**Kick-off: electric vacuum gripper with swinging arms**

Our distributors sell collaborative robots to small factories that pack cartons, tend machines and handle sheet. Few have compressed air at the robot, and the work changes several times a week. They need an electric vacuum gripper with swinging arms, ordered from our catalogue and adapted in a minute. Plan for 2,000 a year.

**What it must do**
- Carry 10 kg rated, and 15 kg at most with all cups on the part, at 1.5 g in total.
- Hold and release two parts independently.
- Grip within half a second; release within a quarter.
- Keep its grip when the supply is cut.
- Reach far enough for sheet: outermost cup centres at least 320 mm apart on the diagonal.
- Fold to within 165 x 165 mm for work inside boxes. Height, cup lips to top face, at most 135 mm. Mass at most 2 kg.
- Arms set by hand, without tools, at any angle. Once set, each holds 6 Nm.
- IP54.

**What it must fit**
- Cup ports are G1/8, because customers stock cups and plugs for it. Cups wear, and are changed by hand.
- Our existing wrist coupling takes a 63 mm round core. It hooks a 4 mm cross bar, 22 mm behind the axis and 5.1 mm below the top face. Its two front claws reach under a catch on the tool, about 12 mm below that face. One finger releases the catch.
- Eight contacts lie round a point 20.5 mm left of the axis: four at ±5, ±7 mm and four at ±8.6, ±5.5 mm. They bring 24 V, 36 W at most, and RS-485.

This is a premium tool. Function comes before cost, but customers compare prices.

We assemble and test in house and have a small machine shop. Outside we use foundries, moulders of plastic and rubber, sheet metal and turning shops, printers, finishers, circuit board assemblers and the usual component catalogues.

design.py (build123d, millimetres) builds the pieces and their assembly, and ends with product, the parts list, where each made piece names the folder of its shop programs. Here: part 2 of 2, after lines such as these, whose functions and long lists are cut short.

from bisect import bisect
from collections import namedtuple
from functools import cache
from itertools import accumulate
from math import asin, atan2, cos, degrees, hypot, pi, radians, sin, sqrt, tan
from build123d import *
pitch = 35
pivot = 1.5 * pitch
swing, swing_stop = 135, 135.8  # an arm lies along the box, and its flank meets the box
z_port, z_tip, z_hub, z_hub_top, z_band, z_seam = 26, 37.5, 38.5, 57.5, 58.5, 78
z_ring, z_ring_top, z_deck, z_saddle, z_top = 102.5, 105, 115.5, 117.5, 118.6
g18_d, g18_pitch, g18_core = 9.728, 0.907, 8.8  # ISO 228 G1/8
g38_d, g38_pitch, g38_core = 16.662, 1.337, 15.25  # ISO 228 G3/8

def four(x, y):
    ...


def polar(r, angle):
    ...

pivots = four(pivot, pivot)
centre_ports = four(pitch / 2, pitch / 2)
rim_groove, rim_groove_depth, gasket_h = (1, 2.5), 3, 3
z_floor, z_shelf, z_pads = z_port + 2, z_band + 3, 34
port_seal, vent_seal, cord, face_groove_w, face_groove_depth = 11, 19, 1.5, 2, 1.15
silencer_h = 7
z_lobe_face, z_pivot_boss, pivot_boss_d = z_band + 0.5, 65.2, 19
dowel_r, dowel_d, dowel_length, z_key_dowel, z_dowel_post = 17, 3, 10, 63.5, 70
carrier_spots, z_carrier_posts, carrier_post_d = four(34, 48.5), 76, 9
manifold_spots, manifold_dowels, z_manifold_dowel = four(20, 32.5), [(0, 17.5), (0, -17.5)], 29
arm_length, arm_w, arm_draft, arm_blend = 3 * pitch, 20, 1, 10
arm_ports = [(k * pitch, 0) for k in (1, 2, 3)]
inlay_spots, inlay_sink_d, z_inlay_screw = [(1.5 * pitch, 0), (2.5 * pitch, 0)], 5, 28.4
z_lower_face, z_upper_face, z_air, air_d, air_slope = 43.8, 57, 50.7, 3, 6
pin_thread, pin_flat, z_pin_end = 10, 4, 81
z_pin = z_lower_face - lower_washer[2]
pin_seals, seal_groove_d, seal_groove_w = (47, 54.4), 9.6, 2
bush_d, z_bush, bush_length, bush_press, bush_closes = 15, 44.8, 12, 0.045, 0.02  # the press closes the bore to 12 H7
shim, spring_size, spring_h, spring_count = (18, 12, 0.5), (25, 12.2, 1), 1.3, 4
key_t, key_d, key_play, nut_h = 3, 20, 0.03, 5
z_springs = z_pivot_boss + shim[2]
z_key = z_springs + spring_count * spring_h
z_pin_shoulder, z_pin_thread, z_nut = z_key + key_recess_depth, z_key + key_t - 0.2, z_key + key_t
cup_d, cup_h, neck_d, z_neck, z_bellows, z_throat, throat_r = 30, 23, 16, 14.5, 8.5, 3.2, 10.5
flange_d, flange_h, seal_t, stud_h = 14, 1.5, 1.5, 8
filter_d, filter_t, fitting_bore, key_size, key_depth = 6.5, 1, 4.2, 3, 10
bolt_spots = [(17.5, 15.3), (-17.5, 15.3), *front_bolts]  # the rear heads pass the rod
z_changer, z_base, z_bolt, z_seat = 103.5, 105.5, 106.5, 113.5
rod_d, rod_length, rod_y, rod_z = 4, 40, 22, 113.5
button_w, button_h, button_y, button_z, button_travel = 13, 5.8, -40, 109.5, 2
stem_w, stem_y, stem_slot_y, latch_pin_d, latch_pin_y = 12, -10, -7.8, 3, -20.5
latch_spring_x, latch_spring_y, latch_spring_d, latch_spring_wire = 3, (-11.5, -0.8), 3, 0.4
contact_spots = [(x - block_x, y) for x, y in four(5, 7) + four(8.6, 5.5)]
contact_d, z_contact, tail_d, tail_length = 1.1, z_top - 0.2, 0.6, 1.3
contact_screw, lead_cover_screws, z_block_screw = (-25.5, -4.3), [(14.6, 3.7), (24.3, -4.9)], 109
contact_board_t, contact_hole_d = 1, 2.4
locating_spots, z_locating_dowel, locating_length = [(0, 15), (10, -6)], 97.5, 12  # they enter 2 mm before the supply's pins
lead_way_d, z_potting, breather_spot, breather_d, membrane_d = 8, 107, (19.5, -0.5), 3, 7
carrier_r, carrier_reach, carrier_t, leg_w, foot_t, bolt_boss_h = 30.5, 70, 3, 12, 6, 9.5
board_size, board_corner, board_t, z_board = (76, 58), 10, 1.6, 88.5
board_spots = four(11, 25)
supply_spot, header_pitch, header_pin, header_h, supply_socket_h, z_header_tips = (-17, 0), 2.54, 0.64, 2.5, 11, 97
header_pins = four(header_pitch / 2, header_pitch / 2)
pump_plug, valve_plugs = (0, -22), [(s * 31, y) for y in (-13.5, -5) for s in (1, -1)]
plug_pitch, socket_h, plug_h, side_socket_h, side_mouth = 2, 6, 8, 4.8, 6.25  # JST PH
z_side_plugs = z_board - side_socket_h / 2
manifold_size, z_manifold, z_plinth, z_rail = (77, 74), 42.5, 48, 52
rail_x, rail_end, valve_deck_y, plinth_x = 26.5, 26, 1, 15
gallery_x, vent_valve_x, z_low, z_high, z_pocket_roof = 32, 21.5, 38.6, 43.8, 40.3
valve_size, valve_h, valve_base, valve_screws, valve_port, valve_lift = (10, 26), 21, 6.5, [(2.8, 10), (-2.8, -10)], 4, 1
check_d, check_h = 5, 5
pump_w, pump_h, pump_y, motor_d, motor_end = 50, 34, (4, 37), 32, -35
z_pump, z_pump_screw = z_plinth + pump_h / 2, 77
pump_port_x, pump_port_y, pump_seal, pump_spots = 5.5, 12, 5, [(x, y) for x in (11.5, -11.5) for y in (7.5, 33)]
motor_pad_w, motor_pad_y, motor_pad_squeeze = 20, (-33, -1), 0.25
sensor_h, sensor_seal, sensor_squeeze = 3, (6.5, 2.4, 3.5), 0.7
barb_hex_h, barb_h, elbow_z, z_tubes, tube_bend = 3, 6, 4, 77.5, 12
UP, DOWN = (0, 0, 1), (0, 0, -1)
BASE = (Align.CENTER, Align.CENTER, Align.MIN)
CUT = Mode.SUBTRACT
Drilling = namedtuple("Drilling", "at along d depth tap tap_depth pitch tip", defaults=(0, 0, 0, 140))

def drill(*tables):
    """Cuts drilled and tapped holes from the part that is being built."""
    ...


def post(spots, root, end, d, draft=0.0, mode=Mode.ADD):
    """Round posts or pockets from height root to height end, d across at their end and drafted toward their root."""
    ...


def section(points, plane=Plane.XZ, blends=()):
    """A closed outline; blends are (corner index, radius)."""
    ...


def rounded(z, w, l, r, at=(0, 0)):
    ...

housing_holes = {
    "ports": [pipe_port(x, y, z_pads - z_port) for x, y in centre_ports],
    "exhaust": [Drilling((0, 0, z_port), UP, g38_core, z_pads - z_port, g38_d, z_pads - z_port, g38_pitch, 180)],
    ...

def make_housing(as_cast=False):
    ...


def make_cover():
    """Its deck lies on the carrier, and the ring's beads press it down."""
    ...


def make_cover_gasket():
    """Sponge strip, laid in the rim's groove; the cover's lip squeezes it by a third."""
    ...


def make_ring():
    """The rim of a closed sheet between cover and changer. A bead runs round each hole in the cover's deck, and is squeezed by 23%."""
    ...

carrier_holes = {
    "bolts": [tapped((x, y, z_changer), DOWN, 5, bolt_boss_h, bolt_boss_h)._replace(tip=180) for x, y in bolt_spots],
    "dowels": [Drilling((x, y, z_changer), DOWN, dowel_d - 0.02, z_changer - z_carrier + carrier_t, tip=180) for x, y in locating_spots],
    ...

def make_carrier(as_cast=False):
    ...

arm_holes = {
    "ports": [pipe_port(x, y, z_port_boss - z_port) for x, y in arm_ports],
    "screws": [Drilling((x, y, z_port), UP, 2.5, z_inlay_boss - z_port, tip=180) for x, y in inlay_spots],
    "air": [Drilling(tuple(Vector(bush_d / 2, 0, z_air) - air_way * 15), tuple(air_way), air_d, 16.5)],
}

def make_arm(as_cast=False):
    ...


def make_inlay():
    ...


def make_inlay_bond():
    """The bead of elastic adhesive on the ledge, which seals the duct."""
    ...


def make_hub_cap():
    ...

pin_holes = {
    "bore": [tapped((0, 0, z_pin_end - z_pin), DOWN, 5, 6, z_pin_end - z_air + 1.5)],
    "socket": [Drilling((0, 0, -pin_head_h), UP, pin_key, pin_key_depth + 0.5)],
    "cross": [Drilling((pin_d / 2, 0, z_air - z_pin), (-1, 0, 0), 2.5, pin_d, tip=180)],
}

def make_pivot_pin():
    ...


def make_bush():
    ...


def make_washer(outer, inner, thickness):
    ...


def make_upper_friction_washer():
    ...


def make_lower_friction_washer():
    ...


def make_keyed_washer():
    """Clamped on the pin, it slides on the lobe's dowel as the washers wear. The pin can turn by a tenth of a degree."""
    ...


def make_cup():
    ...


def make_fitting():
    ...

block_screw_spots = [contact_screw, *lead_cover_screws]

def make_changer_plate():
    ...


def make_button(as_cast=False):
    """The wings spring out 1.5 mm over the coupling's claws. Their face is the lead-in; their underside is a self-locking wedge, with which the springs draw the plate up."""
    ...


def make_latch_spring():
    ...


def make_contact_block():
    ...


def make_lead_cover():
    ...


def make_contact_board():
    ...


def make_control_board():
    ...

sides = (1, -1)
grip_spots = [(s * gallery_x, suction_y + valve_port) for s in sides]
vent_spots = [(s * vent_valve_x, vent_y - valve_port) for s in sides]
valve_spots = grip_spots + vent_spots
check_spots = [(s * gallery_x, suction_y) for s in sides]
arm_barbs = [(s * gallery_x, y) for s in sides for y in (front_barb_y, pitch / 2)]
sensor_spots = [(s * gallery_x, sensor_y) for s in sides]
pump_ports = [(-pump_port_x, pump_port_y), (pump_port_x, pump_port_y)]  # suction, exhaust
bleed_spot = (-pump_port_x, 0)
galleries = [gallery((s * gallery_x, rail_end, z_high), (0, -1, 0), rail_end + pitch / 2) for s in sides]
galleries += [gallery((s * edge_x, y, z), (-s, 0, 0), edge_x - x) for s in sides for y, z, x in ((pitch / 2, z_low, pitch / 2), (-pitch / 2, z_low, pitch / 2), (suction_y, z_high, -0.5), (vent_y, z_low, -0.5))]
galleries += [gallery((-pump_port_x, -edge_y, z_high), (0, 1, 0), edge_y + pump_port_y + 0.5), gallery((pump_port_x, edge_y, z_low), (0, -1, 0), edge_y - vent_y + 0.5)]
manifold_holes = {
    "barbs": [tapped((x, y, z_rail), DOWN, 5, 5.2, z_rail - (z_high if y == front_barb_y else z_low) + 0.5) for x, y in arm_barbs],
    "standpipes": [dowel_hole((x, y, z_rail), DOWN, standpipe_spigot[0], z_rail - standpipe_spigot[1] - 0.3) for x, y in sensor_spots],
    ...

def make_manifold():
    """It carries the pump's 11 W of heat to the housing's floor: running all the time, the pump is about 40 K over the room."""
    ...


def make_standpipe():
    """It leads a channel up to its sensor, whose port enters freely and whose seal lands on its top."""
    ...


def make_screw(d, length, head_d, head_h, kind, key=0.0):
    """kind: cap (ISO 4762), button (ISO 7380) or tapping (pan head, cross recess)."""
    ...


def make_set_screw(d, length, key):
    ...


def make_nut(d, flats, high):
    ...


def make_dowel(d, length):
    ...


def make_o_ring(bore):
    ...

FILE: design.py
def make_disc_spring():
    """1.8 high when free, at its fitted height; it stands on its inner edge."""
    outer, inner, t = spring_size
    with BuildPart() as spring:
        revolve(section([(inner / 2, 0), (outer / 2, spring_h - t), (outer / 2, spring_h), (inner / 2, t)]), Axis.Z)
    return spring.part


def make_filter():
    with BuildPart() as disc:
        Cylinder(filter_d / 2 + 0.04, filter_t, align=BASE)
        post([(0, 0)] + [polar(1.7, a) for a in range(0, 360, 60)], 0, filter_t, 1.4, mode=CUT)  # mesh
    return disc.part


def make_membrane():
    with BuildPart() as patch:
        Cylinder(membrane_d / 2, 0.3, align=BASE)
    return patch.part


silencer_pores = [(0, 4), (0, -4)]


def make_silencer():
    """Flush G3/8 silencer with a screwdriver slot."""
    r = g38_d / 2
    with BuildPart() as silencer:
        revolve(section([(0, 0), (r, 0), (r, silencer_h - 0.8), (r - 0.8, silencer_h), (r - 2, silencer_h), (r - 2, silencer_h / 2), (0, silencer_h / 2)]), Axis.Z)
        Box(g38_d - 3, 1.6, 1.5, align=BASE, mode=CUT)
        post(silencer_pores, 0, silencer_h, 3, mode=CUT)  # pores
    return silencer.part


def nipple(bore, plane):
    """A barbed spigot for a tube of that bore."""
    r = bore / 2
    with BuildPart() as spigot:
        revolve(section([(0, 0), (r, 0), (r, barb_h - 2.5), (r + 0.2, barb_h - 2.5), (r - 0.1, barb_h), (0, barb_h)]), Axis.Z)
    return spigot.part.moved(plane.location)


def make_barb(bore):
    with BuildPart() as barb:
        post([(0, 0)], 0, -4, 5)
        with BuildSketch():
            RegularPolygon(3.5, 6, major_radius=False)
        extrude(amount=barb_hex_h)
        add(nipple(bore, Plane.XY.offset(barb_hex_h)))
        post([(0, 0)], -4, barb_hex_h + barb_h, min(bore - 0.7, 3), mode=CUT)
    return barb.part


def make_elbow():
    """M5 swivel elbow, its barb toward -x."""
    with BuildPart() as elbow:
        post([(0, 0)], 0, -4, 5)
        Box(7, 7, elbow_z + 2.5, align=BASE)
        fillet(elbow.edges().filter_by(Axis.Z).group_by(SortBy.LENGTH)[-1], 1.5)
        with BuildSketch(Plane.XY.offset(elbow_z + 2.5)):
            RegularPolygon(3, 6, major_radius=False)
        extrude(amount=2)
        add(nipple(2.5, Plane((-3.5, 0, elbow_z), z_dir=(-1, 0, 0))))
        drill([Drilling((0, 0, -4), UP, 2.5, elbow_z + 5), Drilling((0, 0, elbow_z), (-1, 0, 0), 1.8, 3.5 + barb_h)])
    return elbow.part


def make_tube(points, d, bore):
    """A hose along straight runs with round bends."""
    points = [Vector(p) for p in points]
    with BuildPart() as tube:
        with BuildLine():
            start = points[0]
            for before, corner, after in zip(points, points[1:], points[2:]):
                come, go = (corner - before).normalized(), (after - corner).normalized()
                cut = tube_bend * tan(radians(come.get_angle(go) / 2))
                Line(start, corner - come * cut)
                start = corner + go * cut
                TangentArc(corner - come * cut, start, tangent=come)
            Line(start, points[-1])
        with BuildSketch(Plane(points[0], z_dir=points[1] - points[0])):
            Circle(d / 2)
            Circle(bore / 2, mode=CUT)
        sweep()
    return tube.part


def arm_tube_way(x, y, lobe):
    """From a barb to the elbow on a pivot pin; a front tube first runs forward over the valves."""
    z = z_pin_end + elbow_z
    corners = [Vector(x, y, z)] if y > 0 else [Vector(x, y, z_tubes), Vector(x, -gallery_x, z_tubes)]
    way = Vector(corners[-1].X - lobe[0], corners[-1].Y - lobe[1]).normalized()
    ends = [Vector(*lobe, z) + way * back for back in (3.5 + barb_h + 3, 3.5)]
    return [Vector(x, y, z_rail + barb_hex_h), *corners, *ends[y > 0:]]


def make_pump_body():
    """Aluminium crankcase with its ports in its foot, and two heads."""
    middle, length = sum(pump_y) / 2, pump_y[1] - pump_y[0]
    with BuildPart() as pump:
        with Locations((0, middle, z_pump)):
            Box(2 * plinth_x, length, pump_h)
        with BuildSketch(Plane.YZ), Locations((middle, z_pump)):
            RectangleRounded(length, 32, 3)
        extrude(amount=pump_w / 2, both=True)
        drill([Drilling((s * pump_w / 2, middle + y, z_pump + z), (-s, 0, 0), 4, 1, tip=180) for s in sides for y, z in four(12.5, 13)])
        drill([Drilling((x, y, z_plinth), UP, 3.3, 5) for x, y in pump_ports])
        drill([Drilling((-pump_port_x, pump_port_y, z_plinth + 3.3), (1, 0, 0), 3, 2 * pump_port_x, tip=180)])
        drill([Drilling((0, pump_y[0], z_pump), (0, 1, 0), 4.1, 29, tip=180), Drilling((0, middle - 7, z_pump), (0, 1, 0), 20, 14, tip=180)])
        drill([Drilling((0, middle, z_plinth + pump_h), DOWN, 4, pump_h / 2, tip=180)])  # the crankcase's vent
        post(pump_spots, z_plinth, z_pump_screw, 3.4, mode=CUT)
        post(pump_spots, z_pump_screw, z_plinth + pump_h, 6, mode=CUT)
    return pump.part


def along_motor(points):
    return section(points, Plane((0, 0, z_pump), x_dir=(1, 0, 0), z_dir=UP))


def make_pump_motor():
    r = motor_d / 2
    with BuildPart() as motor:
        revolve(along_motor([(0, motor_end), (r - 1, motor_end), (r, motor_end + 1), (r, pump_y[0] - 3), (r - 2, pump_y[0] - 3), (r - 2, pump_y[0]), (2.05, pump_y[0]), (2.05, -3), (9.3, -3), (9.3, motor_end + 7), (2.05, motor_end + 7), (2.05, motor_end + 2), (0, motor_end + 2)]), Axis((0, 0, z_pump), (0, 1, 0)))
    return motor.part


def make_pump_rotor():
    """One eccentric between two counterweights works both heads in turn, so that the vacuum's pulls on them cancel."""
    middle = sum(pump_y) / 2
    with BuildPart() as rotor:
        revolve(along_motor([(0, motor_end + 2.1), (2, motor_end + 2.1), (2, motor_end + 7.5), (9, motor_end + 7.5), (9, -3.5), (2, -3.5), (2, pump_y[0] + 28.9), (0, pump_y[0] + 28.9)]), Axis((0, 0, z_pump), (0, 1, 0)))
        with Locations(Plane((1.5, middle, z_pump), z_dir=(0, 1, 0))):
            Cylinder(7, 5)
        with Locations(*[Plane((-2.5, middle + 4.5 * s, z_pump), z_dir=(0, 1, 0)) for s in sides]):
            Cylinder(6, 3)
    return rotor.part


def make_motor_pad():
    """Soft heat pad, laid in the cradle; the motor squeezes it by a fifth."""
    with BuildPart() as pad:
        with BuildSketch(Plane.XZ.offset(-motor_pad_y[1])), Locations((0, z_pump)):
            Circle(pump_h / 2)
            Circle(motor_d / 2 - motor_pad_squeeze, mode=CUT)
            Rectangle(motor_pad_w, pump_h, align=(Align.CENTER, Align.MAX), mode=Mode.INTERSECT)
        extrude(amount=motor_pad_y[1] - motor_pad_y[0])
    return pad.part


def make_bleed():
    """Screw-in jet from the silencer into the suction gallery: in two seconds it vents the stopped pump, which then starts unloaded."""
    with BuildPart() as jet:
        add(make_set_screw(3, 4, 1.5))
        post([(0, 0)], 0, -4, 0.15, mode=CUT)
    return jet.part


def make_valve():
    """2/2 poppet valve, shut at rest; the deeper vacuum lies at -y, under its seat. Its coil, return spring and gasket are undrawn"""
    with BuildPart() as valve:
        extrude(rounded(0, *valve_size, 1), valve_base)
        extrude(rounded(valve_base, valve_size[0], 13, 2), valve_h - valve_base)
        post(valve_screws, 0, valve_base, 2.2, mode=CUT)
        post([(0, 0)], 4, 16, 4.1, mode=CUT)
        drill([Drilling((0, -valve_port, 0), UP, 2.2, 2.8, tip=180), Drilling((0, -valve_port, 1.8), (0, 1, 0), 1.8, valve_port, tip=180), Drilling((0, 0, 0.8), UP, 2.2, 4, tip=180)])
        drill([Drilling((0, valve_port, 0), UP, 2.2, 6.2, tip=180), Drilling((0, valve_port, 5.1), (0, -1, 0), 2, valve_port, tip=180)])
    return valve.part


def make_plunger():
    with BuildPart() as plunger:
        with BuildSketch(Plane.XY.offset(4)):
            Circle(2)
            Rectangle(5, 2.8, mode=Mode.INTERSECT)
        extrude(amount=12 - valve_lift)
    return plunger.part


def make_sensor():
    """Pressure sensor with a port; z = 0 is the board's face."""
    with BuildPart() as sensor:
        Box(7, 7, sensor_h, align=BASE)
        add(nipple(2.5, Plane.XY.offset(sensor_h)))
        post([(0, 0)], sensor_h + barb_h, 2, 1.2, mode=CUT)
    return sensor.part


def make_contact():
    """z = 0 is the shoulder that stands on the board."""
    high = z_contact - z_seat - contact_board_t
    with BuildPart() as contact:
        revolve(section([(0, -tail_length), (tail_d / 2 - 0.15, -tail_length), (tail_d / 2, 0.3 - tail_length), (tail_d / 2, 0), (contact_d / 2, 0), (contact_d / 2, high - 0.1), (contact_d / 2 - 0.1, high), (0, high)]), Axis.Z)
    return contact.part


def make_header():
    """Stacking header under the contact board; z = 0 is the board's face."""
    with BuildPart() as header:
        Box(2 * header_pitch, 2 * header_pitch, header_h, align=(Align.CENTER, Align.CENTER, Align.MAX))
        with Locations(*[(x, y, z_header_tips - z_seat) for x, y in header_pins]):
            Box(header_pin, header_pin, z_seat - z_header_tips + contact_board_t + 1.3, align=BASE)
    return header.part


def make_potting():
    """It fills the lead way round the header, seals it, and bears the push of plugging."""
    with BuildPart() as potting:
        post([(0, 0)], 0, z_potting - z_seat, lead_way_d)
        add(make_header(), mode=CUT)
    return potting.part


def make_supply_socket():
    """Raised socket with a funnel for each pin. Its tails are undrawn"""
    with BuildPart() as socket:
        Box(2 * header_pitch, 2 * header_pitch, supply_socket_h, align=BASE)
        with Locations(*[(x, y, supply_socket_h - 6) for x, y in header_pins]):
            Box(header_pin - 0.04, header_pin - 0.04, 6, align=BASE, mode=CUT)
        post(header_pins, supply_socket_h, supply_socket_h - 0.6, 0.9, 45, CUT)
    return socket.part


def make_socket(poles):
    """JST PH side-entry header with its keyway, its mouth toward +z. Its pins are undrawn"""
    length, wide, deep = plug_pitch * poles + 1.9, side_socket_h, 7.6
    with BuildPart() as socket:
        with Locations((0, 0, socket_h - deep)):
            Box(length, wide, deep, align=BASE)
        with Locations((0, 0, 1.5)):
            Box(length - 1, 3.5, socket_h, align=BASE, mode=CUT)
        with Locations((0, 2, 2.5)):
            Box(1.6, 1, socket_h, align=BASE, mode=CUT)
    return socket.part


def make_plug(poles):
    length = plug_pitch * poles + 1.9
    with BuildPart() as plug:
        with Locations((0, 0, 1.5)):
            Box(length - 0.96, 3.54, plug_h - 1.5, align=BASE)
        with Locations((0, 1.9, 3)):
            Box(1.4, 0.7, plug_h - 3, align=BASE)
        with Locations((0, 0, plug_h - 1)):
            Box(length, 4.5, 1, align=BASE)
    return plug.part


if __name__ == "__main__":
    flip = Rot(180, 0, 0)
    hubs = [Location((x, y, 0), (0, 0, degrees(atan2(y, x)))) for x, y in pivots]
    ports = [hub * Pos(x, y) for hub in hubs for x, y in arm_ports] + [Pos(x, y) for x, y in centre_ports]
    at = lambda spots, z: [Pos(x, y, z) for x, y in spots]
    on_hubs = lambda z, x=0: [hub * Pos(x, 0, z) for hub in hubs]
    at_edge = lambda pins, way: Plane(Vector(*pins, z_side_plugs) + way * (side_mouth - socket_h), x_dir=Vector(DOWN).cross(way), z_dir=way).location
    two_pole = [at_edge((x, y), Vector(x / abs(x), 0, 0)) for x, y in valve_plugs]
    three_pole = at_edge(pump_plug, Vector(0, -1, 0))
    copies = lambda places, piece: [place * piece for place in places]
    tapping = lambda length: make_screw(2.2, length, 4.2, 1.83, "tapping")
    spring_stack = [Pos(0, 0, z_springs + (k + k % 2) * spring_h) * Rot(180 * (k % 2), 0, 0) for k in range(spring_count)]
    tube_ways = [arm_tube_way(*arm_barbs[k], lobe) for k, lobe in zip((1, 3, 2, 0), pivots)]
    elbows = [Plane((*lobe, z_pin_end), x_dir=way[-1] - way[-2], z_dir=UP).location for lobe, way in zip(pivots, tube_ways)]

    assembly = Compound(children=[
        Location() * make_housing(),  # Housing-1
        Location() * make_cover(),  # Cover-1
        Pos(0, 0, z_seam - rim_groove_depth) * make_cover_gasket(),  # Cover gasket-1
        Pos(0, 0, z_ring) * make_ring(),  # Ring-1
        Location() * make_carrier(),  # Carrier-1
        *copies(at(carrier_spots, z_carrier_posts + foot_t), make_screw(4, 12, 7, 4, "cap", 3)),  # Carrier screw
        *copies(hubs, make_arm()),  # Arm
        *copies(hubs, make_inlay()),  # Inlay
        *copies(hubs, make_inlay_bond()),  # Inlay bond
        *copies([hub * Pos(x, y, z_inlay_screw) * flip for hub in hubs for x, y in inlay_spots], tapping(6.5)),  # Inlay screw
        *copies(on_hubs(z_hub), make_hub_cap()),  # Hub cap
        *copies(on_hubs(z_bush), make_bush()),  # Bush
        *copies(on_hubs(z_pin), make_pivot_pin()),  # Pivot pin
        *copies([hub * Pos(0, 0, z) for hub in hubs for z in pin_seals], make_o_ring(9.5)),  # Pivot seal
        *copies(on_hubs(z_pin), make_lower_friction_washer()),  # Lower friction washer
        *copies(on_hubs(z_upper_face), make_upper_friction_washer()),  # Upper friction washer
        *copies(on_hubs(z_key_dowel, -dowel_r), make_dowel(dowel_d, dowel_length)),  # Key dowel
        *copies(on_hubs(z_pivot_boss), make_washer(*shim)),  # Spring shim
        *copies([hub * place for hub in hubs for place in spring_stack], make_disc_spring()),  # Disc spring
        *copies(on_hubs(z_key), make_keyed_washer()),  # Keyed washer
        *copies(on_hubs(z_nut), make_nut(pin_thread, 16, nut_h)),  # Pivot nut
        *copies(elbows, make_elbow()),  # Elbow
        *copies(ports, make_cup()),  # Cup
        *copies([port * Pos(0, 0, cup_h) for port in ports], make_fitting()),  # Fitting
        *copies([port * Pos(0, 0, cup_h + flange_h) for port in ports], make_washer(flange_d - 0.5, 9.8, seal_t)),  # Fitting seal
        *copies([port * Pos(0, 0, cup_h + flange_h + stud_h - filter_t) for port in ports], make_filter()),  # Filter
        Location() * make_changer_plate(),  # Changer plate-1
        *copies(at(bolt_spots, z_bolt), make_screw(5, 12, 8.5, 5, "cap", 4)),  # Changer screw
        *copies(at(locating_spots, z_locating_dowel), make_dowel(dowel_d, locating_length)),  # Locating dowel
        Pos(*breather_spot, z_seat) * make_membrane(),  # Breather membrane-1
        Location() * make_button(),  # Button-1
        Pos(0, latch_pin_y, z_changer + 0.1) * make_dowel(latch_pin_d, 8),  # Latch pin-1
        *copies([Pos(s * latch_spring_x, latch_spring_y[0], button_z) * Rot(-90, 0, 0) for s in sides], make_latch_spring()),  # Latch spring
        Pos(-rod_length / 2, rod_y, rod_z) * Rot(0, 90, 0) * make_dowel(rod_d, rod_length),  # Rod-1
        Location() * make_contact_block(),  # Contact block-1
        Pos(0, 0, z_seat) * make_contact_board(),  # Contact board-1
        *copies(at(contact_spots, z_seat + contact_board_t), make_contact()),  # Contact
        Location() * make_lead_cover(),  # Lead cover-1
        *copies([place * flip for place in at(block_screw_spots, z_block_screw)], tapping(9.5)),  # Block screw
        Location() * make_manifold(),  # Manifold-1
        *copies(at(manifold_spots, z_manifold - 3.2), make_screw(3, 10, 5.5, 3, "cap", 2.5)),  # Manifold screw
        *copies([Plane(hole.at, z_dir=-Vector(hole.along)).location for hole in galleries], make_set_screw(5, 4, 2.5)),  # Gallery plug
        *copies(at(manifold_dowels, z_manifold_dowel), make_dowel(dowel_d, 8)),  # Manifold dowel
        *copies(at(centre_ports, z_pads - face_groove_depth / 2), make_o_ring(port_seal)),  # Port seal
        Pos(0, 0, z_pads - face_groove_depth / 2) * make_o_ring(vent_seal),  # Vent seal-1
        Pos(0, 0, z_pads - silencer_h) * make_silencer(),  # Silencer-1
        Pos(*bleed_spot, z_pads) * flip * make_bleed(),  # Bleed jet-1
        *copies(at(check_spots, z_rail - check_h), make_washer(check_d, 2.5, check_h)),  # Check valve
        *copies(at(valve_spots, z_rail), make_valve()),  # Solenoid valve
        *copies(at(valve_spots, z_rail), make_plunger()),  # Valve plunger
        *copies([Pos(x + u, y + v, z_rail + valve_base) for x, y in valve_spots for u, v in valve_screws], make_screw(2, 10, 3.8, 2, "cap", 1.5)),  # Valve screw
        *copies(at(arm_barbs, z_rail), make_barb(2.5)),  # Barb
        Location() * make_tube(tube_ways[0], 4, 2.5),  # Rear tube A-1
        Location() * make_tube(tube_ways[1], 4, 2.5),  # Rear tube B-1
        Location() * make_tube(tube_ways[2], 4, 2.5),  # Front tube B-1
        Location() * make_tube(tube_ways[3], 4, 2.5),  # Front tube A-1
        *copies(at(sensor_spots, z_rail), make_standpipe()),  # Standpipe
        Location() * make_pump_body(),  # Pump-1
        Location() * make_pump_motor(),  # Pump motor-1
        Location() * make_pump_rotor(),  # Pump rotor-1
        Location() * make_motor_pad(),  # Motor pad-1
        *copies(at(pump_ports, z_plinth - face_groove_depth / 2), make_o_ring(pump_seal)),  # Pump seal
        *copies(at(pump_spots, z_pump_screw), make_screw(3, 35, 5.5, 3, "cap", 2.5)),  # Pump screw
        Pos(0, 0, z_board) * make_control_board(),  # Control board-1
        *copies([place * flip for place in at(board_spots, z_board)], make_screw(3, 6, 5.7, 1.65, "button", 2)),  # Board screw
        *copies([place * flip for place in at(sensor_spots, z_board)], make_sensor()),  # Vacuum sensor
        *copies([place * flip for place in at(sensor_spots, z_board - sensor_h)], make_washer(*sensor_seal)),  # Sensor seal
        *copies(two_pole, make_socket(2)),  # Valve socket
        *copies(two_pole, make_plug(2)),  # Valve plug
        three_pole * make_socket(3),  # Pump socket-1
        three_pole * make_plug(3),  # Pump plug-1
        Pos(*supply_spot, z_board + board_t) * make_supply_socket(),  # Supply socket-1
        Pos(*supply_spot, z_seat) * make_header(),  # Supply plug-1
        Pos(*supply_spot, z_seat) * make_potting(),  # Potting-1
    ])

    def names(piece, *numbers):
        return [f"{piece}-{n}" for n in numbers]

    def each(piece, count):
        return names(piece, *range(1, count + 1))

    def made(folder, material, finish, **more):
        return {"folder": folder, "material": material, "finish": finish, **more}

    def bought(name, finish, material, grams, **more):
        return {"bought": name, "finish": finish, "material": material, "grams": grams, **more}

    def thread(male, d, step, start, end):
        return {"male": male, "d": d, "pitch": step, "from": list(start), "to": list(end)}

    def threads_of(*tables):
        return [thread(False, h.tap, h.pitch, h.at, Vector(h.at) + Vector(h.along) * h.tap_depth) for holes in tables for h in holes if h.tap]

    def put(*copies, way=UP, travel=60, **more):
        return {"put": list(copies), "from": list(way), "travel": travel, **more}

    def wire(finish, *points):
        return {"d": 0.9, "finish": finish, "through": [["body", list(p), list(way)] for p, way in points]}

    silver, dark = "#a9adb0 paint", "#25282a plastic"
    pump_unit = "diaphragm vacuum pump with brushless motor 24 V 14 W, 12 L/min, -0.85 bar, manifold mount"
    valve_unit = "2/2 solenoid valve, normally closed, 24 V 1.5 W, 2.2 mm seat, manifold mount with gasket"
    m5_stud = [thread(True, 5, 0.8, (0, 0, 0), (0, 0, -4))]
    hose = lambda grams: bought("polyurethane tube 4 x 2.5, cut to length", "#3d8fd6 plastic", "TPU", grams, flexible=True, tube=4)
    arms = range(1, 5)
    arm_cups = lambda k: range(3 * k - 2, 3 * k + 1)
    arm_tubes = {"Rear tube A-1": ("Barb-2", "Elbow-1"), "Rear tube B-1": ("Barb-4", "Elbow-2"), "Front tube B-1": ("Barb-3", "Elbow-3"), "Front tube A-1": ("Barb-1", "Elbow-4")}
    valves = {"valve A": 1, "valve B": 2, "vent A": 3, "vent B": 4}
    valve_states = lambda lift, *joints: dict.fromkeys(joints, lift)
    swung = lambda *angles: {f"arm {k}": angle for k, angle in zip(arms, angles)}
    plug_out, z_coil, z_crossing = side_mouth + plug_h - socket_h, z_rail + valve_h, z_tubes + 3
    exhaust = [*silencer_pores[0], z_pads - silencer_h + 2]

    product = {
        "name": "VG10 electric vacuum gripper",
        "yearly": 2000,
        "pieces": {
            "Housing": made("housing", "aluminium A380", silver, threads=threads_of(*housing_holes.values())),
            "Cover": made("cover", "PC-ABS", dark),
            "Ring": made("ring", "TPE", "#2b95d6 plastic"),
            "Carrier": made("carrier", "aluminium A380", "aluminium", threads=threads_of(*carrier_holes.values())),
            "Arm": made("arm", "aluminium A380", silver, threads=threads_of(*arm_holes.values())),
            "Inlay": made("inlay", "PC-ABS", dark),
            "Hub cap": made("hub_cap", "TPE", "#85898c plastic"),
            "Bush": made("bush", "phosphor bronze", "bronze"),
            "Pivot pin": made("pivot_pin", "stainless steel 303", "stainless steel", threads=[thread(True, pin_thread, 1, (0, 0, z_pin_thread - z_pin), (0, 0, z_pin_end - z_pin)), *threads_of(pin_holes["bore"])]),

            "Lower friction washer": made("lower_friction_washer", "phenolic laminate", "#1c1a19 plastic"),
            "Upper friction washer": made("upper_friction_washer", "phenolic laminate", "#1c1a19 plastic"),
            "Keyed washer": made("keyed_washer", "stainless steel 304", "stainless steel"),
            "Cup": made("cup", "silicone", "clear"),
            "Fitting": made("fitting", "aluminium 6061-T6", "aluminium", threads=[thread(True, g18_d, g18_pitch, (0, 0, flange_h + 1.5), (0, 0, flange_h + stud_h))]),
            "Changer plate": made("changer_plate", "aluminium 6061-T6", "aluminium"),
            "Button": made("button", "stainless steel 304", "stainless steel"),
            "Latch spring": made("latch_spring", "stainless steel 304", "stainless steel"),
            "Contact block": made("contact_block", "PBT-GF30", "#b4babd plastic"),
            "Lead cover": made("lead_cover", "PBT-GF30", "#b4babd plastic"),
            "Contact board": made("contact_board", "FR4", "black plastic"),
            "Manifold": made("manifold", "aluminium 6061-T6", "aluminium", threads=threads_of(galleries, *manifold_holes.values())),
            "Standpipe": made("standpipe", "aluminium 6061-T6", "aluminium"),
            "Control board": made("control_board", "FR4", "green plastic"),
            # The pivot nuts and the machine screws, all of which clamp metal or FR4, go in with medium thread locker. It also seals the changer's screws; there is no join for it
            "Carrier screw": {"bought": "ISO4762 M4x12"},
            "Pump screw": {"bought": "ISO4762 M3x35"},
            "Board screw": {"bought": "ISO7380 M3x6"},
            "Changer screw": {"bought": "ISO4762 M5x12"},
            "Manifold screw": {"bought": "ISO4762 M3x10"},
            "Valve screw": {"bought": "ISO4762 M2x10"},
            "Inlay screw": {"bought": "TAPPING 2.2x6.5"},
            "Block screw": {"bought": "TAPPING 2.2x9.5"},
            "Gallery plug": {"bought": "ISO4026 M5x4"},
            "Key dowel": {"bought": "ISO2338 3x10"},
            "Locating dowel": {"bought": "ISO2338 3x12"},
            "Manifold dowel": {"bought": "ISO2338 3x8"},
            "Latch pin": {"bought": "ISO2338 3x8"},
            "Rod": {"bought": "ISO2338 4x40", "finish": "stainless steel"},
            "Pivot seal": {"bought": "ORING 9.5x1.5"},  # PTFE-coated and fitted dry, so that no grease reaches the friction washers
            "Port seal": {"bought": "ORING 11x1.5"},
            "Vent seal": {"bought": "ORING 19x1.5"},
            "Pump seal": {"bought": "ORING 5x1.5"},
            "Pivot nut": {"bought": "ISO4035 M10x1"},
            "Cover gasket": bought("EPDM sponge sealing strip 1.2 x 3, closed pores, cut to length", "black rubber", "foam", 0.6),
            "Spring shim": bought("shim ring DIN 988 12 x 18 x 0.5", "steel", "spring steel", 0.55),
            "Disc spring": bought("disc spring DIN 2093 25 x 12.2 x 1, free height 1.8", "blackened steel", "spring steel", 2.9),
            "Inlay bond": bought("elastic polyurethane adhesive sealant, dispensed as a bead", "black rubber", "rubber", 0.2),
            "Potting": bought("elastic polyurethane potting compound", "black rubber", "rubber", 0.3),
            "Breather membrane": bought("self-adhesive vent 7 mm, ePTFE on a polyester backing, IP67", "white plastic", "PET", 0.01),
            "Fitting seal": bought("polyamide sealing washer G1/8, 1.5 thick", "white plastic", "PA6", 0.1),
            "Filter": bought("filter disc 6.5 x 1, stainless mesh 50 micron", "stainless steel", "stainless steel 304", 0.1),
            "Silencer": bought("flush silencer G3/8, slotted, sintered bronze", "#3b342b paint", "phosphor bronze", 6, threads=[thread(True, g38_d, g38_pitch, (0, 0, 0), (0, 0, silencer_h))]),
            # Elbows and barbs come with a thin sealing ring under the shoulder, which is undrawn
            "Elbow": bought("swivel elbow M5 with barb for tube 4 x 2.5", "nickel", "brass C360", 3.2, threads=m5_stud),
            "Barb": bought("barb fitting M5 for tube 4 x 2.5", "nickel", "brass C360", 1.5, threads=m5_stud),
            "Bleed jet": bought("screw-in restrictor M3 x 4, jet 0.15, with strainer", "brass", "brass C360", 0.15, threads=[thread(True, 3, 0.5, (0, 0, 0), (0, 0, -4))]),
            **{name[:-2]: hose(0.7) for name in arm_tubes},
            "Sensor seal": bought("silicone sealing sleeve 6.5 x 2.4 x 3.5, 30 Shore", "white plastic", "silicone", 0.1),
            "Motor pad": bought("self-adhesive thermal pad 3 W/mK, 22 x 32 x 1.25", "#8fa3b5 plastic", "silicone", 2.5),
            "Check valve": bought("duckbill check valve 5 x 5, NBR", "black rubber", "rubber NBR", 0.1),
            "Solenoid valve": bought(valve_unit, "black plastic", "PBT-GF30", 14),
            "Valve plunger": bought(valve_unit, "stainless steel", "stainless steel 430", 1),
            "Pump": bought(pump_unit, "aluminium", "aluminium A380", 95),
            "Pump motor": bought(pump_unit, "zinc steel", "steel DC01", 105),
            "Pump rotor": bought(pump_unit, "steel", "steel C45", 60),
            "Vacuum sensor": bought("pressure sensor XGZP6859D 3.3 V, I2C, -100 to 0 kPa, SOP-6 with port", "black plastic", "PPS-GF40", 0.4),
            "Contact": bought("gold-plated contact pin 1.1 x 3.9 with solder tail 0.6, 2 A", "gold", "brass C360", 0.03),
            "Supply plug": bought("stacking pin header 2 x 2, pitch 2.54, 3 A, pins 16.5, tails 2.3", "black plastic", "PBT-GF30", 0.35),
            "Supply socket": bought("raised socket 2 x 2, pitch 2.54, 3 A, 11 high", "black plastic", "PBT-GF30", 0.45),
            **{f"{use} {part}": bought(f"JST PH {kind}, {poles} poles, 2 A", "white plastic", "PA6", 0.1 * poles) for use, poles in (("Valve", 2), ("Pump", 3)) for part, kind in (("socket", "header"), ("plug", "plug"))},
        },
        "bodies": {
            "body": ["Housing-1"],
            **{f"arm {k}": [f"Arm-{k}", f"Inlay-{k}", f"Inlay bond-{k}", f"Hub cap-{k}", f"Bush-{k}", *names("Inlay screw", 2 * k - 1, 2 * k), *[c for p in ("Cup", "Fitting", "Fitting seal", "Filter") for c in names(p, *arm_cups(k))]] for k in arms},
            "button": ["Button-1"],
            "rotor": ["Pump rotor-1"],
            **{f"{name} plunger": [f"Valve plunger-{k}"] for name, k in valves.items()},
        },
        "joins": [
            *[join for k in arms for join in ([f"Bush-{k}", f"Arm-{k}", "press"], [f"Inlay-{k}", f"Arm-{k}", "glue"], [f"Hub cap-{k}", f"Arm-{k}", "press"], [f"Key dowel-{k}", "Housing-1", "press"])],
            *[[f"Inlay bond-{k}", f"{piece}-{k}", "glue"] for k in arms for piece in ("Arm", "Inlay")],
            *[join for k in range(1, 17) for join in ([f"Filter-{k}", f"Fitting-{k}", "press"], [f"Cup-{k}", f"Fitting-{k}", "press"])],
            *[[tube, end, "press"] for tube, ends in arm_tubes.items() for end in ends],
            *[[f"Sensor seal-{k}", f"Vacuum sensor-{k}", "press"] for k in (1, 2)],
            *[[copy, "Manifold-1", "press"] for copy in (*each("Check valve", 2), *each("Standpipe", 2))],
            ["Motor pad-1", "Manifold-1", "glue"],
            *[[copy, "Housing-1", "press"] for copy in each("Manifold dowel", 2)],
            *[[copy, "Carrier-1", "press"] for copy in each("Locating dowel", 2)],
            *[[copy, "Changer plate-1", "press"] for copy in ("Rod-1", "Latch pin-1")],
            *[[copy, "Changer plate-1", "glue"] for copy in ("Potting-1", "Breather membrane-1")],
            *[[copy, "Contact board-1", "solder"] for copy in (*each("Contact", 8), "Supply plug-1")],
            *[[copy, "Control board-1", "solder"] for copy in (*each("Vacuum sensor", 2), *each("Valve socket", 4), "Pump socket-1", "Supply socket-1")],
            *[[f"{use} plug-{k}", f"{use} socket-{k}", "press"] for use, count in (("Valve", 4), ("Pump", 1), ("Supply", 1)) for k in range(1, count + 1)],
        ],
        "joints": [
            # An arm's end cup passes its neighbours' first cups once these are turned a little away.
            *[{"name": f"arm {k}", "type": "hinge", "on": "body", "moves": f"arm {k}", "at": [x, y, z_hub_top], "axis": UP, "range": [-swing_stop, swing_stop], "holds_by": [f"Upper friction washer-{k}", f"Arm-{k}"],
               "after": {f"arm {k % 4 + 1}": 25, f"arm {(k + 2) % 4 + 1}": -25}} for k, (x, y) in zip(arms, pivots)],
            {"name": "release", "type": "slide", "on": "body", "moves": "button", "at": [0, button_y, button_z], "axis": [0, 1, 0], "range": [0, button_travel]},
            {"name": "pump", "type": "hinge", "on": "body", "moves": "rotor", "at": [0, 0, z_pump], "axis": [0, 1, 0]},
            *[{"name": name, "type": "slide", "on": "body", "moves": f"{name} plunger", "at": [x, y, z_rail + 10], "axis": UP, "range": [0, valve_lift]} for name, (x, y) in zip(valves, valve_spots)],
        ],
        "stops": [
            *[{"joint": f"arm {k}", "at": end, "between": [f"Arm-{k}", "Housing-1"]} for k in arms for end in (-swing_stop, swing_stop)],
            *[{"joint": "release", "at": end, "between": ["Button-1", "Latch pin-1"]} for end in (0, button_travel)],
            *[{"joint": name, "at": end, "between": [f"Valve plunger-{k}", f"Solenoid valve-{k}"]} for name, k in valves.items() for end in (0, valve_lift)],
        ],
        "springs": [{"copy": f"Latch spring-{k}", "from": ["button", [s * latch_spring_x, latch_spring_y[0], button_z]], "to": ["body", [s * latch_spring_x, latch_spring_y[1], button_z]]} for k, s in zip((1, 2), sides)],
        "drives": [
            {"joint": "pump", "by": ["Pump motor-1", "Pump rotor-1"], "rated": 0.028, "peak": 0.06, "speed": 24000, "brake": False},
            *[{"joint": name, "by": [f"Solenoid valve-{k}", f"Valve plunger-{k}"], "rated": 3, "peak": 5, "speed": 100, "brake": False} for name, k in valves.items()],
        ],
        "tools": [{"on": "Housing-1", "at": [0, 0, 0], "payload_kg": 10}],  # the middle of the sixteen cups, which share the load and span 358 mm at most
        # Rails: 24 V, 1.5 A at most, from the robot through the changer's contacts (doubled), the contact board and its header to the socket J1;
        #   behind fuse and reverse diode, damped by two electrolytics and clamped under 49 V, it feeds the 60 V motor driver and the valves. 3.3 V, 0.1 A, from the board's step-down regulator.
        # Pump motor, 0.6 A rated and 1.3 A peak: three half bridges U4, three-wire lead at J2. The controller U2 commutates it from its phase voltages;
        #   U4's comparator cuts each pulse at 1.3 A, and a thermistor over the pump slows it when hot. Supply current: shunt and amplifier U5.
        # Grip valves and vent valves A and B, 63 mA each, one to a channel at a time: low-side switches Q1 to Q4 with their diodes, two-wire leads at J3 to J6.
        # Vacuum sensors A and B: soldered under the board, each on an I2C bus of U2. RS-485: transceiver U3 behind a surge diode, on the header.
        # The arms have no wiring. There is no stop button: the robot's stop circuit cuts the 24 V, all valves shut, and the cups keep their vacuum.
        "cables": [
            *[wire(finish, ((x, pump_plug[1] - plug_out, z_side_plugs), (0, -1, 0)), ((x, motor_end - 5, z_seam), DOWN), ((x, motor_end, z_pump + 7), (0, 1, 0))) for x, finish in zip((-2, 0, 2), ("yellow rubber", "red rubber", "blue rubber"))],
            *[wire(finish, ((x + s * plug_out, y + u, z_side_plugs), (s, 0, 0)), ((x + s * (plug_out + 3.5), y + u - 1, z_side_plugs - 4), (0, -0.3, -1)), ((x + s * (plug_out + 3), coil_y + u + 2, z_coil), (0, -0.5, -1)),
                   ((coil_x + s * valve_size[0] / 2, coil_y + u, z_coil - 5), (-s, 0, 0)))
              for s, (x, y), (coil_x, coil_y) in zip(sides, valve_plugs, grip_spots) for u, finish in ((s, "red rubber"), (-s, "black rubber"))],
            # The vent valves' leads turn back under their plugs and cross over the front tubes
            *[wire(finish, ((x + s * plug_out, y + u, z_side_plugs), (s, 0, 0)), ((x + s * (plug_out + 2.8), y + u, (z_side_plugs + z_crossing) / 2), DOWN), ((x + s * plug_out, y + u, z_crossing), (-s, 0, 0)),
                   ((s * (gallery_x - 3), y + u - 2, z_crossing), (-s, -0.5, 0)), ((coil_x, coil_y + u + 2, z_coil), DOWN))
              for s, (x, y), (coil_x, coil_y) in zip(sides, valve_plugs[2:], vent_spots) for u, finish in ((s, "red rubber"), (-s, "black rubber"))],
        ],
        "order": [
            put("Housing-1"),
            put(*each("Key dowel", 4), *each("Manifold dowel", 2), travel=60),
            *[step for k in arms for step in (
                {"group": f"arm {k}", "steps": [
                    put(f"Arm-{k}"), put(f"Bush-{k}", travel=20), {"put": [f"Inlay bond-{k}"], "in_place": "poured"}, put(f"Inlay-{k}", travel=30),
                    put(*names("Inlay screw", 2 * k - 1, 2 * k), way=DOWN, travel=15), put(f"Upper friction washer-{k}", travel=10)]},
                put(f"@arm {k}", way=DOWN),
                {"group": f"pin {k}", "steps": [put(f"Pivot pin-{k}"), put(f"Lower friction washer-{k}", travel=45), put(*names("Pivot seal", 2 * k - 1, 2 * k), travel=40)]},
                put(f"@pin {k}", way=DOWN))],
            put(*each("Spring shim", 4), travel=25),
            *[put(*each("Disc spring", 4 * spring_count)[k::spring_count], travel=25) for k in range(spring_count)],
            put(*each("Keyed washer", 4), travel=25),
            put(*each("Pivot nut", 4), travel=25),
            put(*each("Elbow", 4), travel=15),
            put(*each("Hub cap", 4), way=DOWN, travel=15),
            put(*each("Port seal", 4), "Vent seal-1"),
            {"group": "manifold", "steps": [
                put("Manifold-1"),
                *[put(f"Gallery plug-{k}", way=-Vector(hole.along), travel=10) for k, hole in enumerate(galleries, 1)],
                put("Bleed jet-1", way=DOWN, travel=10),
                put(*each("Check valve", 2), *each("Barb", 4), travel=15),
                put(*each("Standpipe", 2), travel=15),
                *[put(f"Solenoid valve-{k}", f"Valve plunger-{k}", travel=30) for k in valves.values()],
                put(*each("Valve screw", 8), travel=30),
                put(*each("Pump seal", 2), "Motor pad-1", travel=40)]},
            put("@manifold"),
            put(*each("Manifold screw", 4)),
            put("Silencer-1", way=DOWN, travel=10),
            {"put": list(arm_tubes), "in_place": "threaded"},  # they are bent and pushed onto a barb at each end
            put("Pump-1", "Pump motor-1", "Pump rotor-1"),  # with heat paste on its foot
            put(*each("Pump screw", 4), travel=50),
            {"group": "board", "steps": [
                put("Control board-1"), put("Supply socket-1", travel=10), put(*each("Vacuum sensor", 2), *each("Valve socket", 4), "Pump socket-1", way=DOWN, travel=10), put(*each("Sensor seal", 2), way=DOWN, travel=10)]},
            {"group": "carrier", "steps": [put("Carrier-1"), put(*each("Locating dowel", 2), travel=15), put("@board", way=DOWN, travel=30), put(*each("Board screw", 4), way=DOWN, travel=15)]},
            put("@carrier"),
            put(*each("Carrier screw", 4), travel=30),
            *[put(*names("Valve plug", k, k + 2), way=(s, 0, 0), travel=8) for k, s in zip((1, 2), sides)],
            put("Pump plug-1", way=(0, -1, 0), travel=8),
            put("Cover gasket-1", travel=40),
            put("Cover-1", travel=40),
            put("Ring-1", travel=15),
            {"group": "contact board", "steps": [put("Contact board-1"), put("Supply plug-1", way=DOWN, travel=10)]},
            {"group": "contacts", "steps": [put("Contact block-1"), put(*each("Contact", 8), way=DOWN, travel=10), put("@contact board", way=DOWN, travel=10)]},
            {"group": "changer", "steps": [
                put("Changer plate-1"), put("Rod-1", way=(1, 0, 0), travel=45), put(*each("Latch spring", 2), way=(0, -1, 0), travel=35), put("Button-1", way=(0, -1, 0), travel=25), put("Latch pin-1", way=DOWN, travel=12),
                put("@contacts", travel=30), put("Breather membrane-1", travel=10), put("Lead cover-1", travel=15), put(*each("Block screw", 3), way=DOWN, travel=20), {"put": ["Potting-1"], "in_place": "poured"}]},
            put("@changer", travel=30),
            put(*each("Changer screw", 4), travel=30),
            *[step for k in range(1, 17) for step in (
                {"group": f"fitting {k}", "steps": [put(f"Fitting-{k}"), put(f"Filter-{k}", f"Fitting seal-{k}", travel=12)]}, put(f"@fitting {k}", way=DOWN, travel=15))],
            put(*each("Cup", 16), way=DOWN, travel=15),
        ],
        "show": [
            {"move": {**swung(-45, 45, -45, 45), **valve_states(valve_lift, "valve A", "valve B")}, "seconds": 1.2},
            {"move": {"pump": 1440}, "seconds": 0.8, "steady": True},
            {"move": valve_states(0, "valve A", "valve B"), "seconds": 0.2},
            {"move": valve_states(valve_lift, "vent A", "vent B"), "seconds": 0.2},
            {"move": {**valve_states(0, "vent A", "vent B"), **swung(-45, -45, -45, -45)}, "seconds": 0.9},
            {"move": swung(-swing, -swing, -swing, -swing), "seconds": 1.3},
            {"move": {"release": button_travel}, "seconds": 0.3},
            {"move": {"release": 0, **swung(0, 0, 0, 0)}, "seconds": 1.5},
        ],
        "stands": False,
        "mounted": ["Changer plate-1"],  # the coupling on the robot's wrist holds it by the rod and the button's wings
        "carries": [{"on": each("Fitting", 16), "newtons": 220}],  # 15 kg at 1.5 g, shared by all cups: each holds 28 N at 80 % vacuum
        "spec": {
            "grams": 1620, "volts": 24, "watts": 36, "ip": 54,
            "mates": [["Arm-1", "G1/8"], ["Housing-1", "G1/8"]],
            "loads": [{"joint": f"arm {k}", "newton_metres": 6} for k in arms],
            # Gripping draws from the cups through the pump to the silencer; releasing lets air from the silencer back in
            "flows": [{"of": "air", "bar": -0.8, "in": [x, y, z_neck - 3], "out": exhaust, "open": {f"{valve} {c}": valve_lift}, "shut": {f"{valve} {c}": 0}, "bore": 1.5}
                      for c, s in zip("AB", sides) for valve in ("valve", "vent") for x, y in ([s * (pivot + arm_length / sqrt(2)), pivot + arm_length / sqrt(2)], [s * pitch / 2, -pitch / 2])],
        },
    }
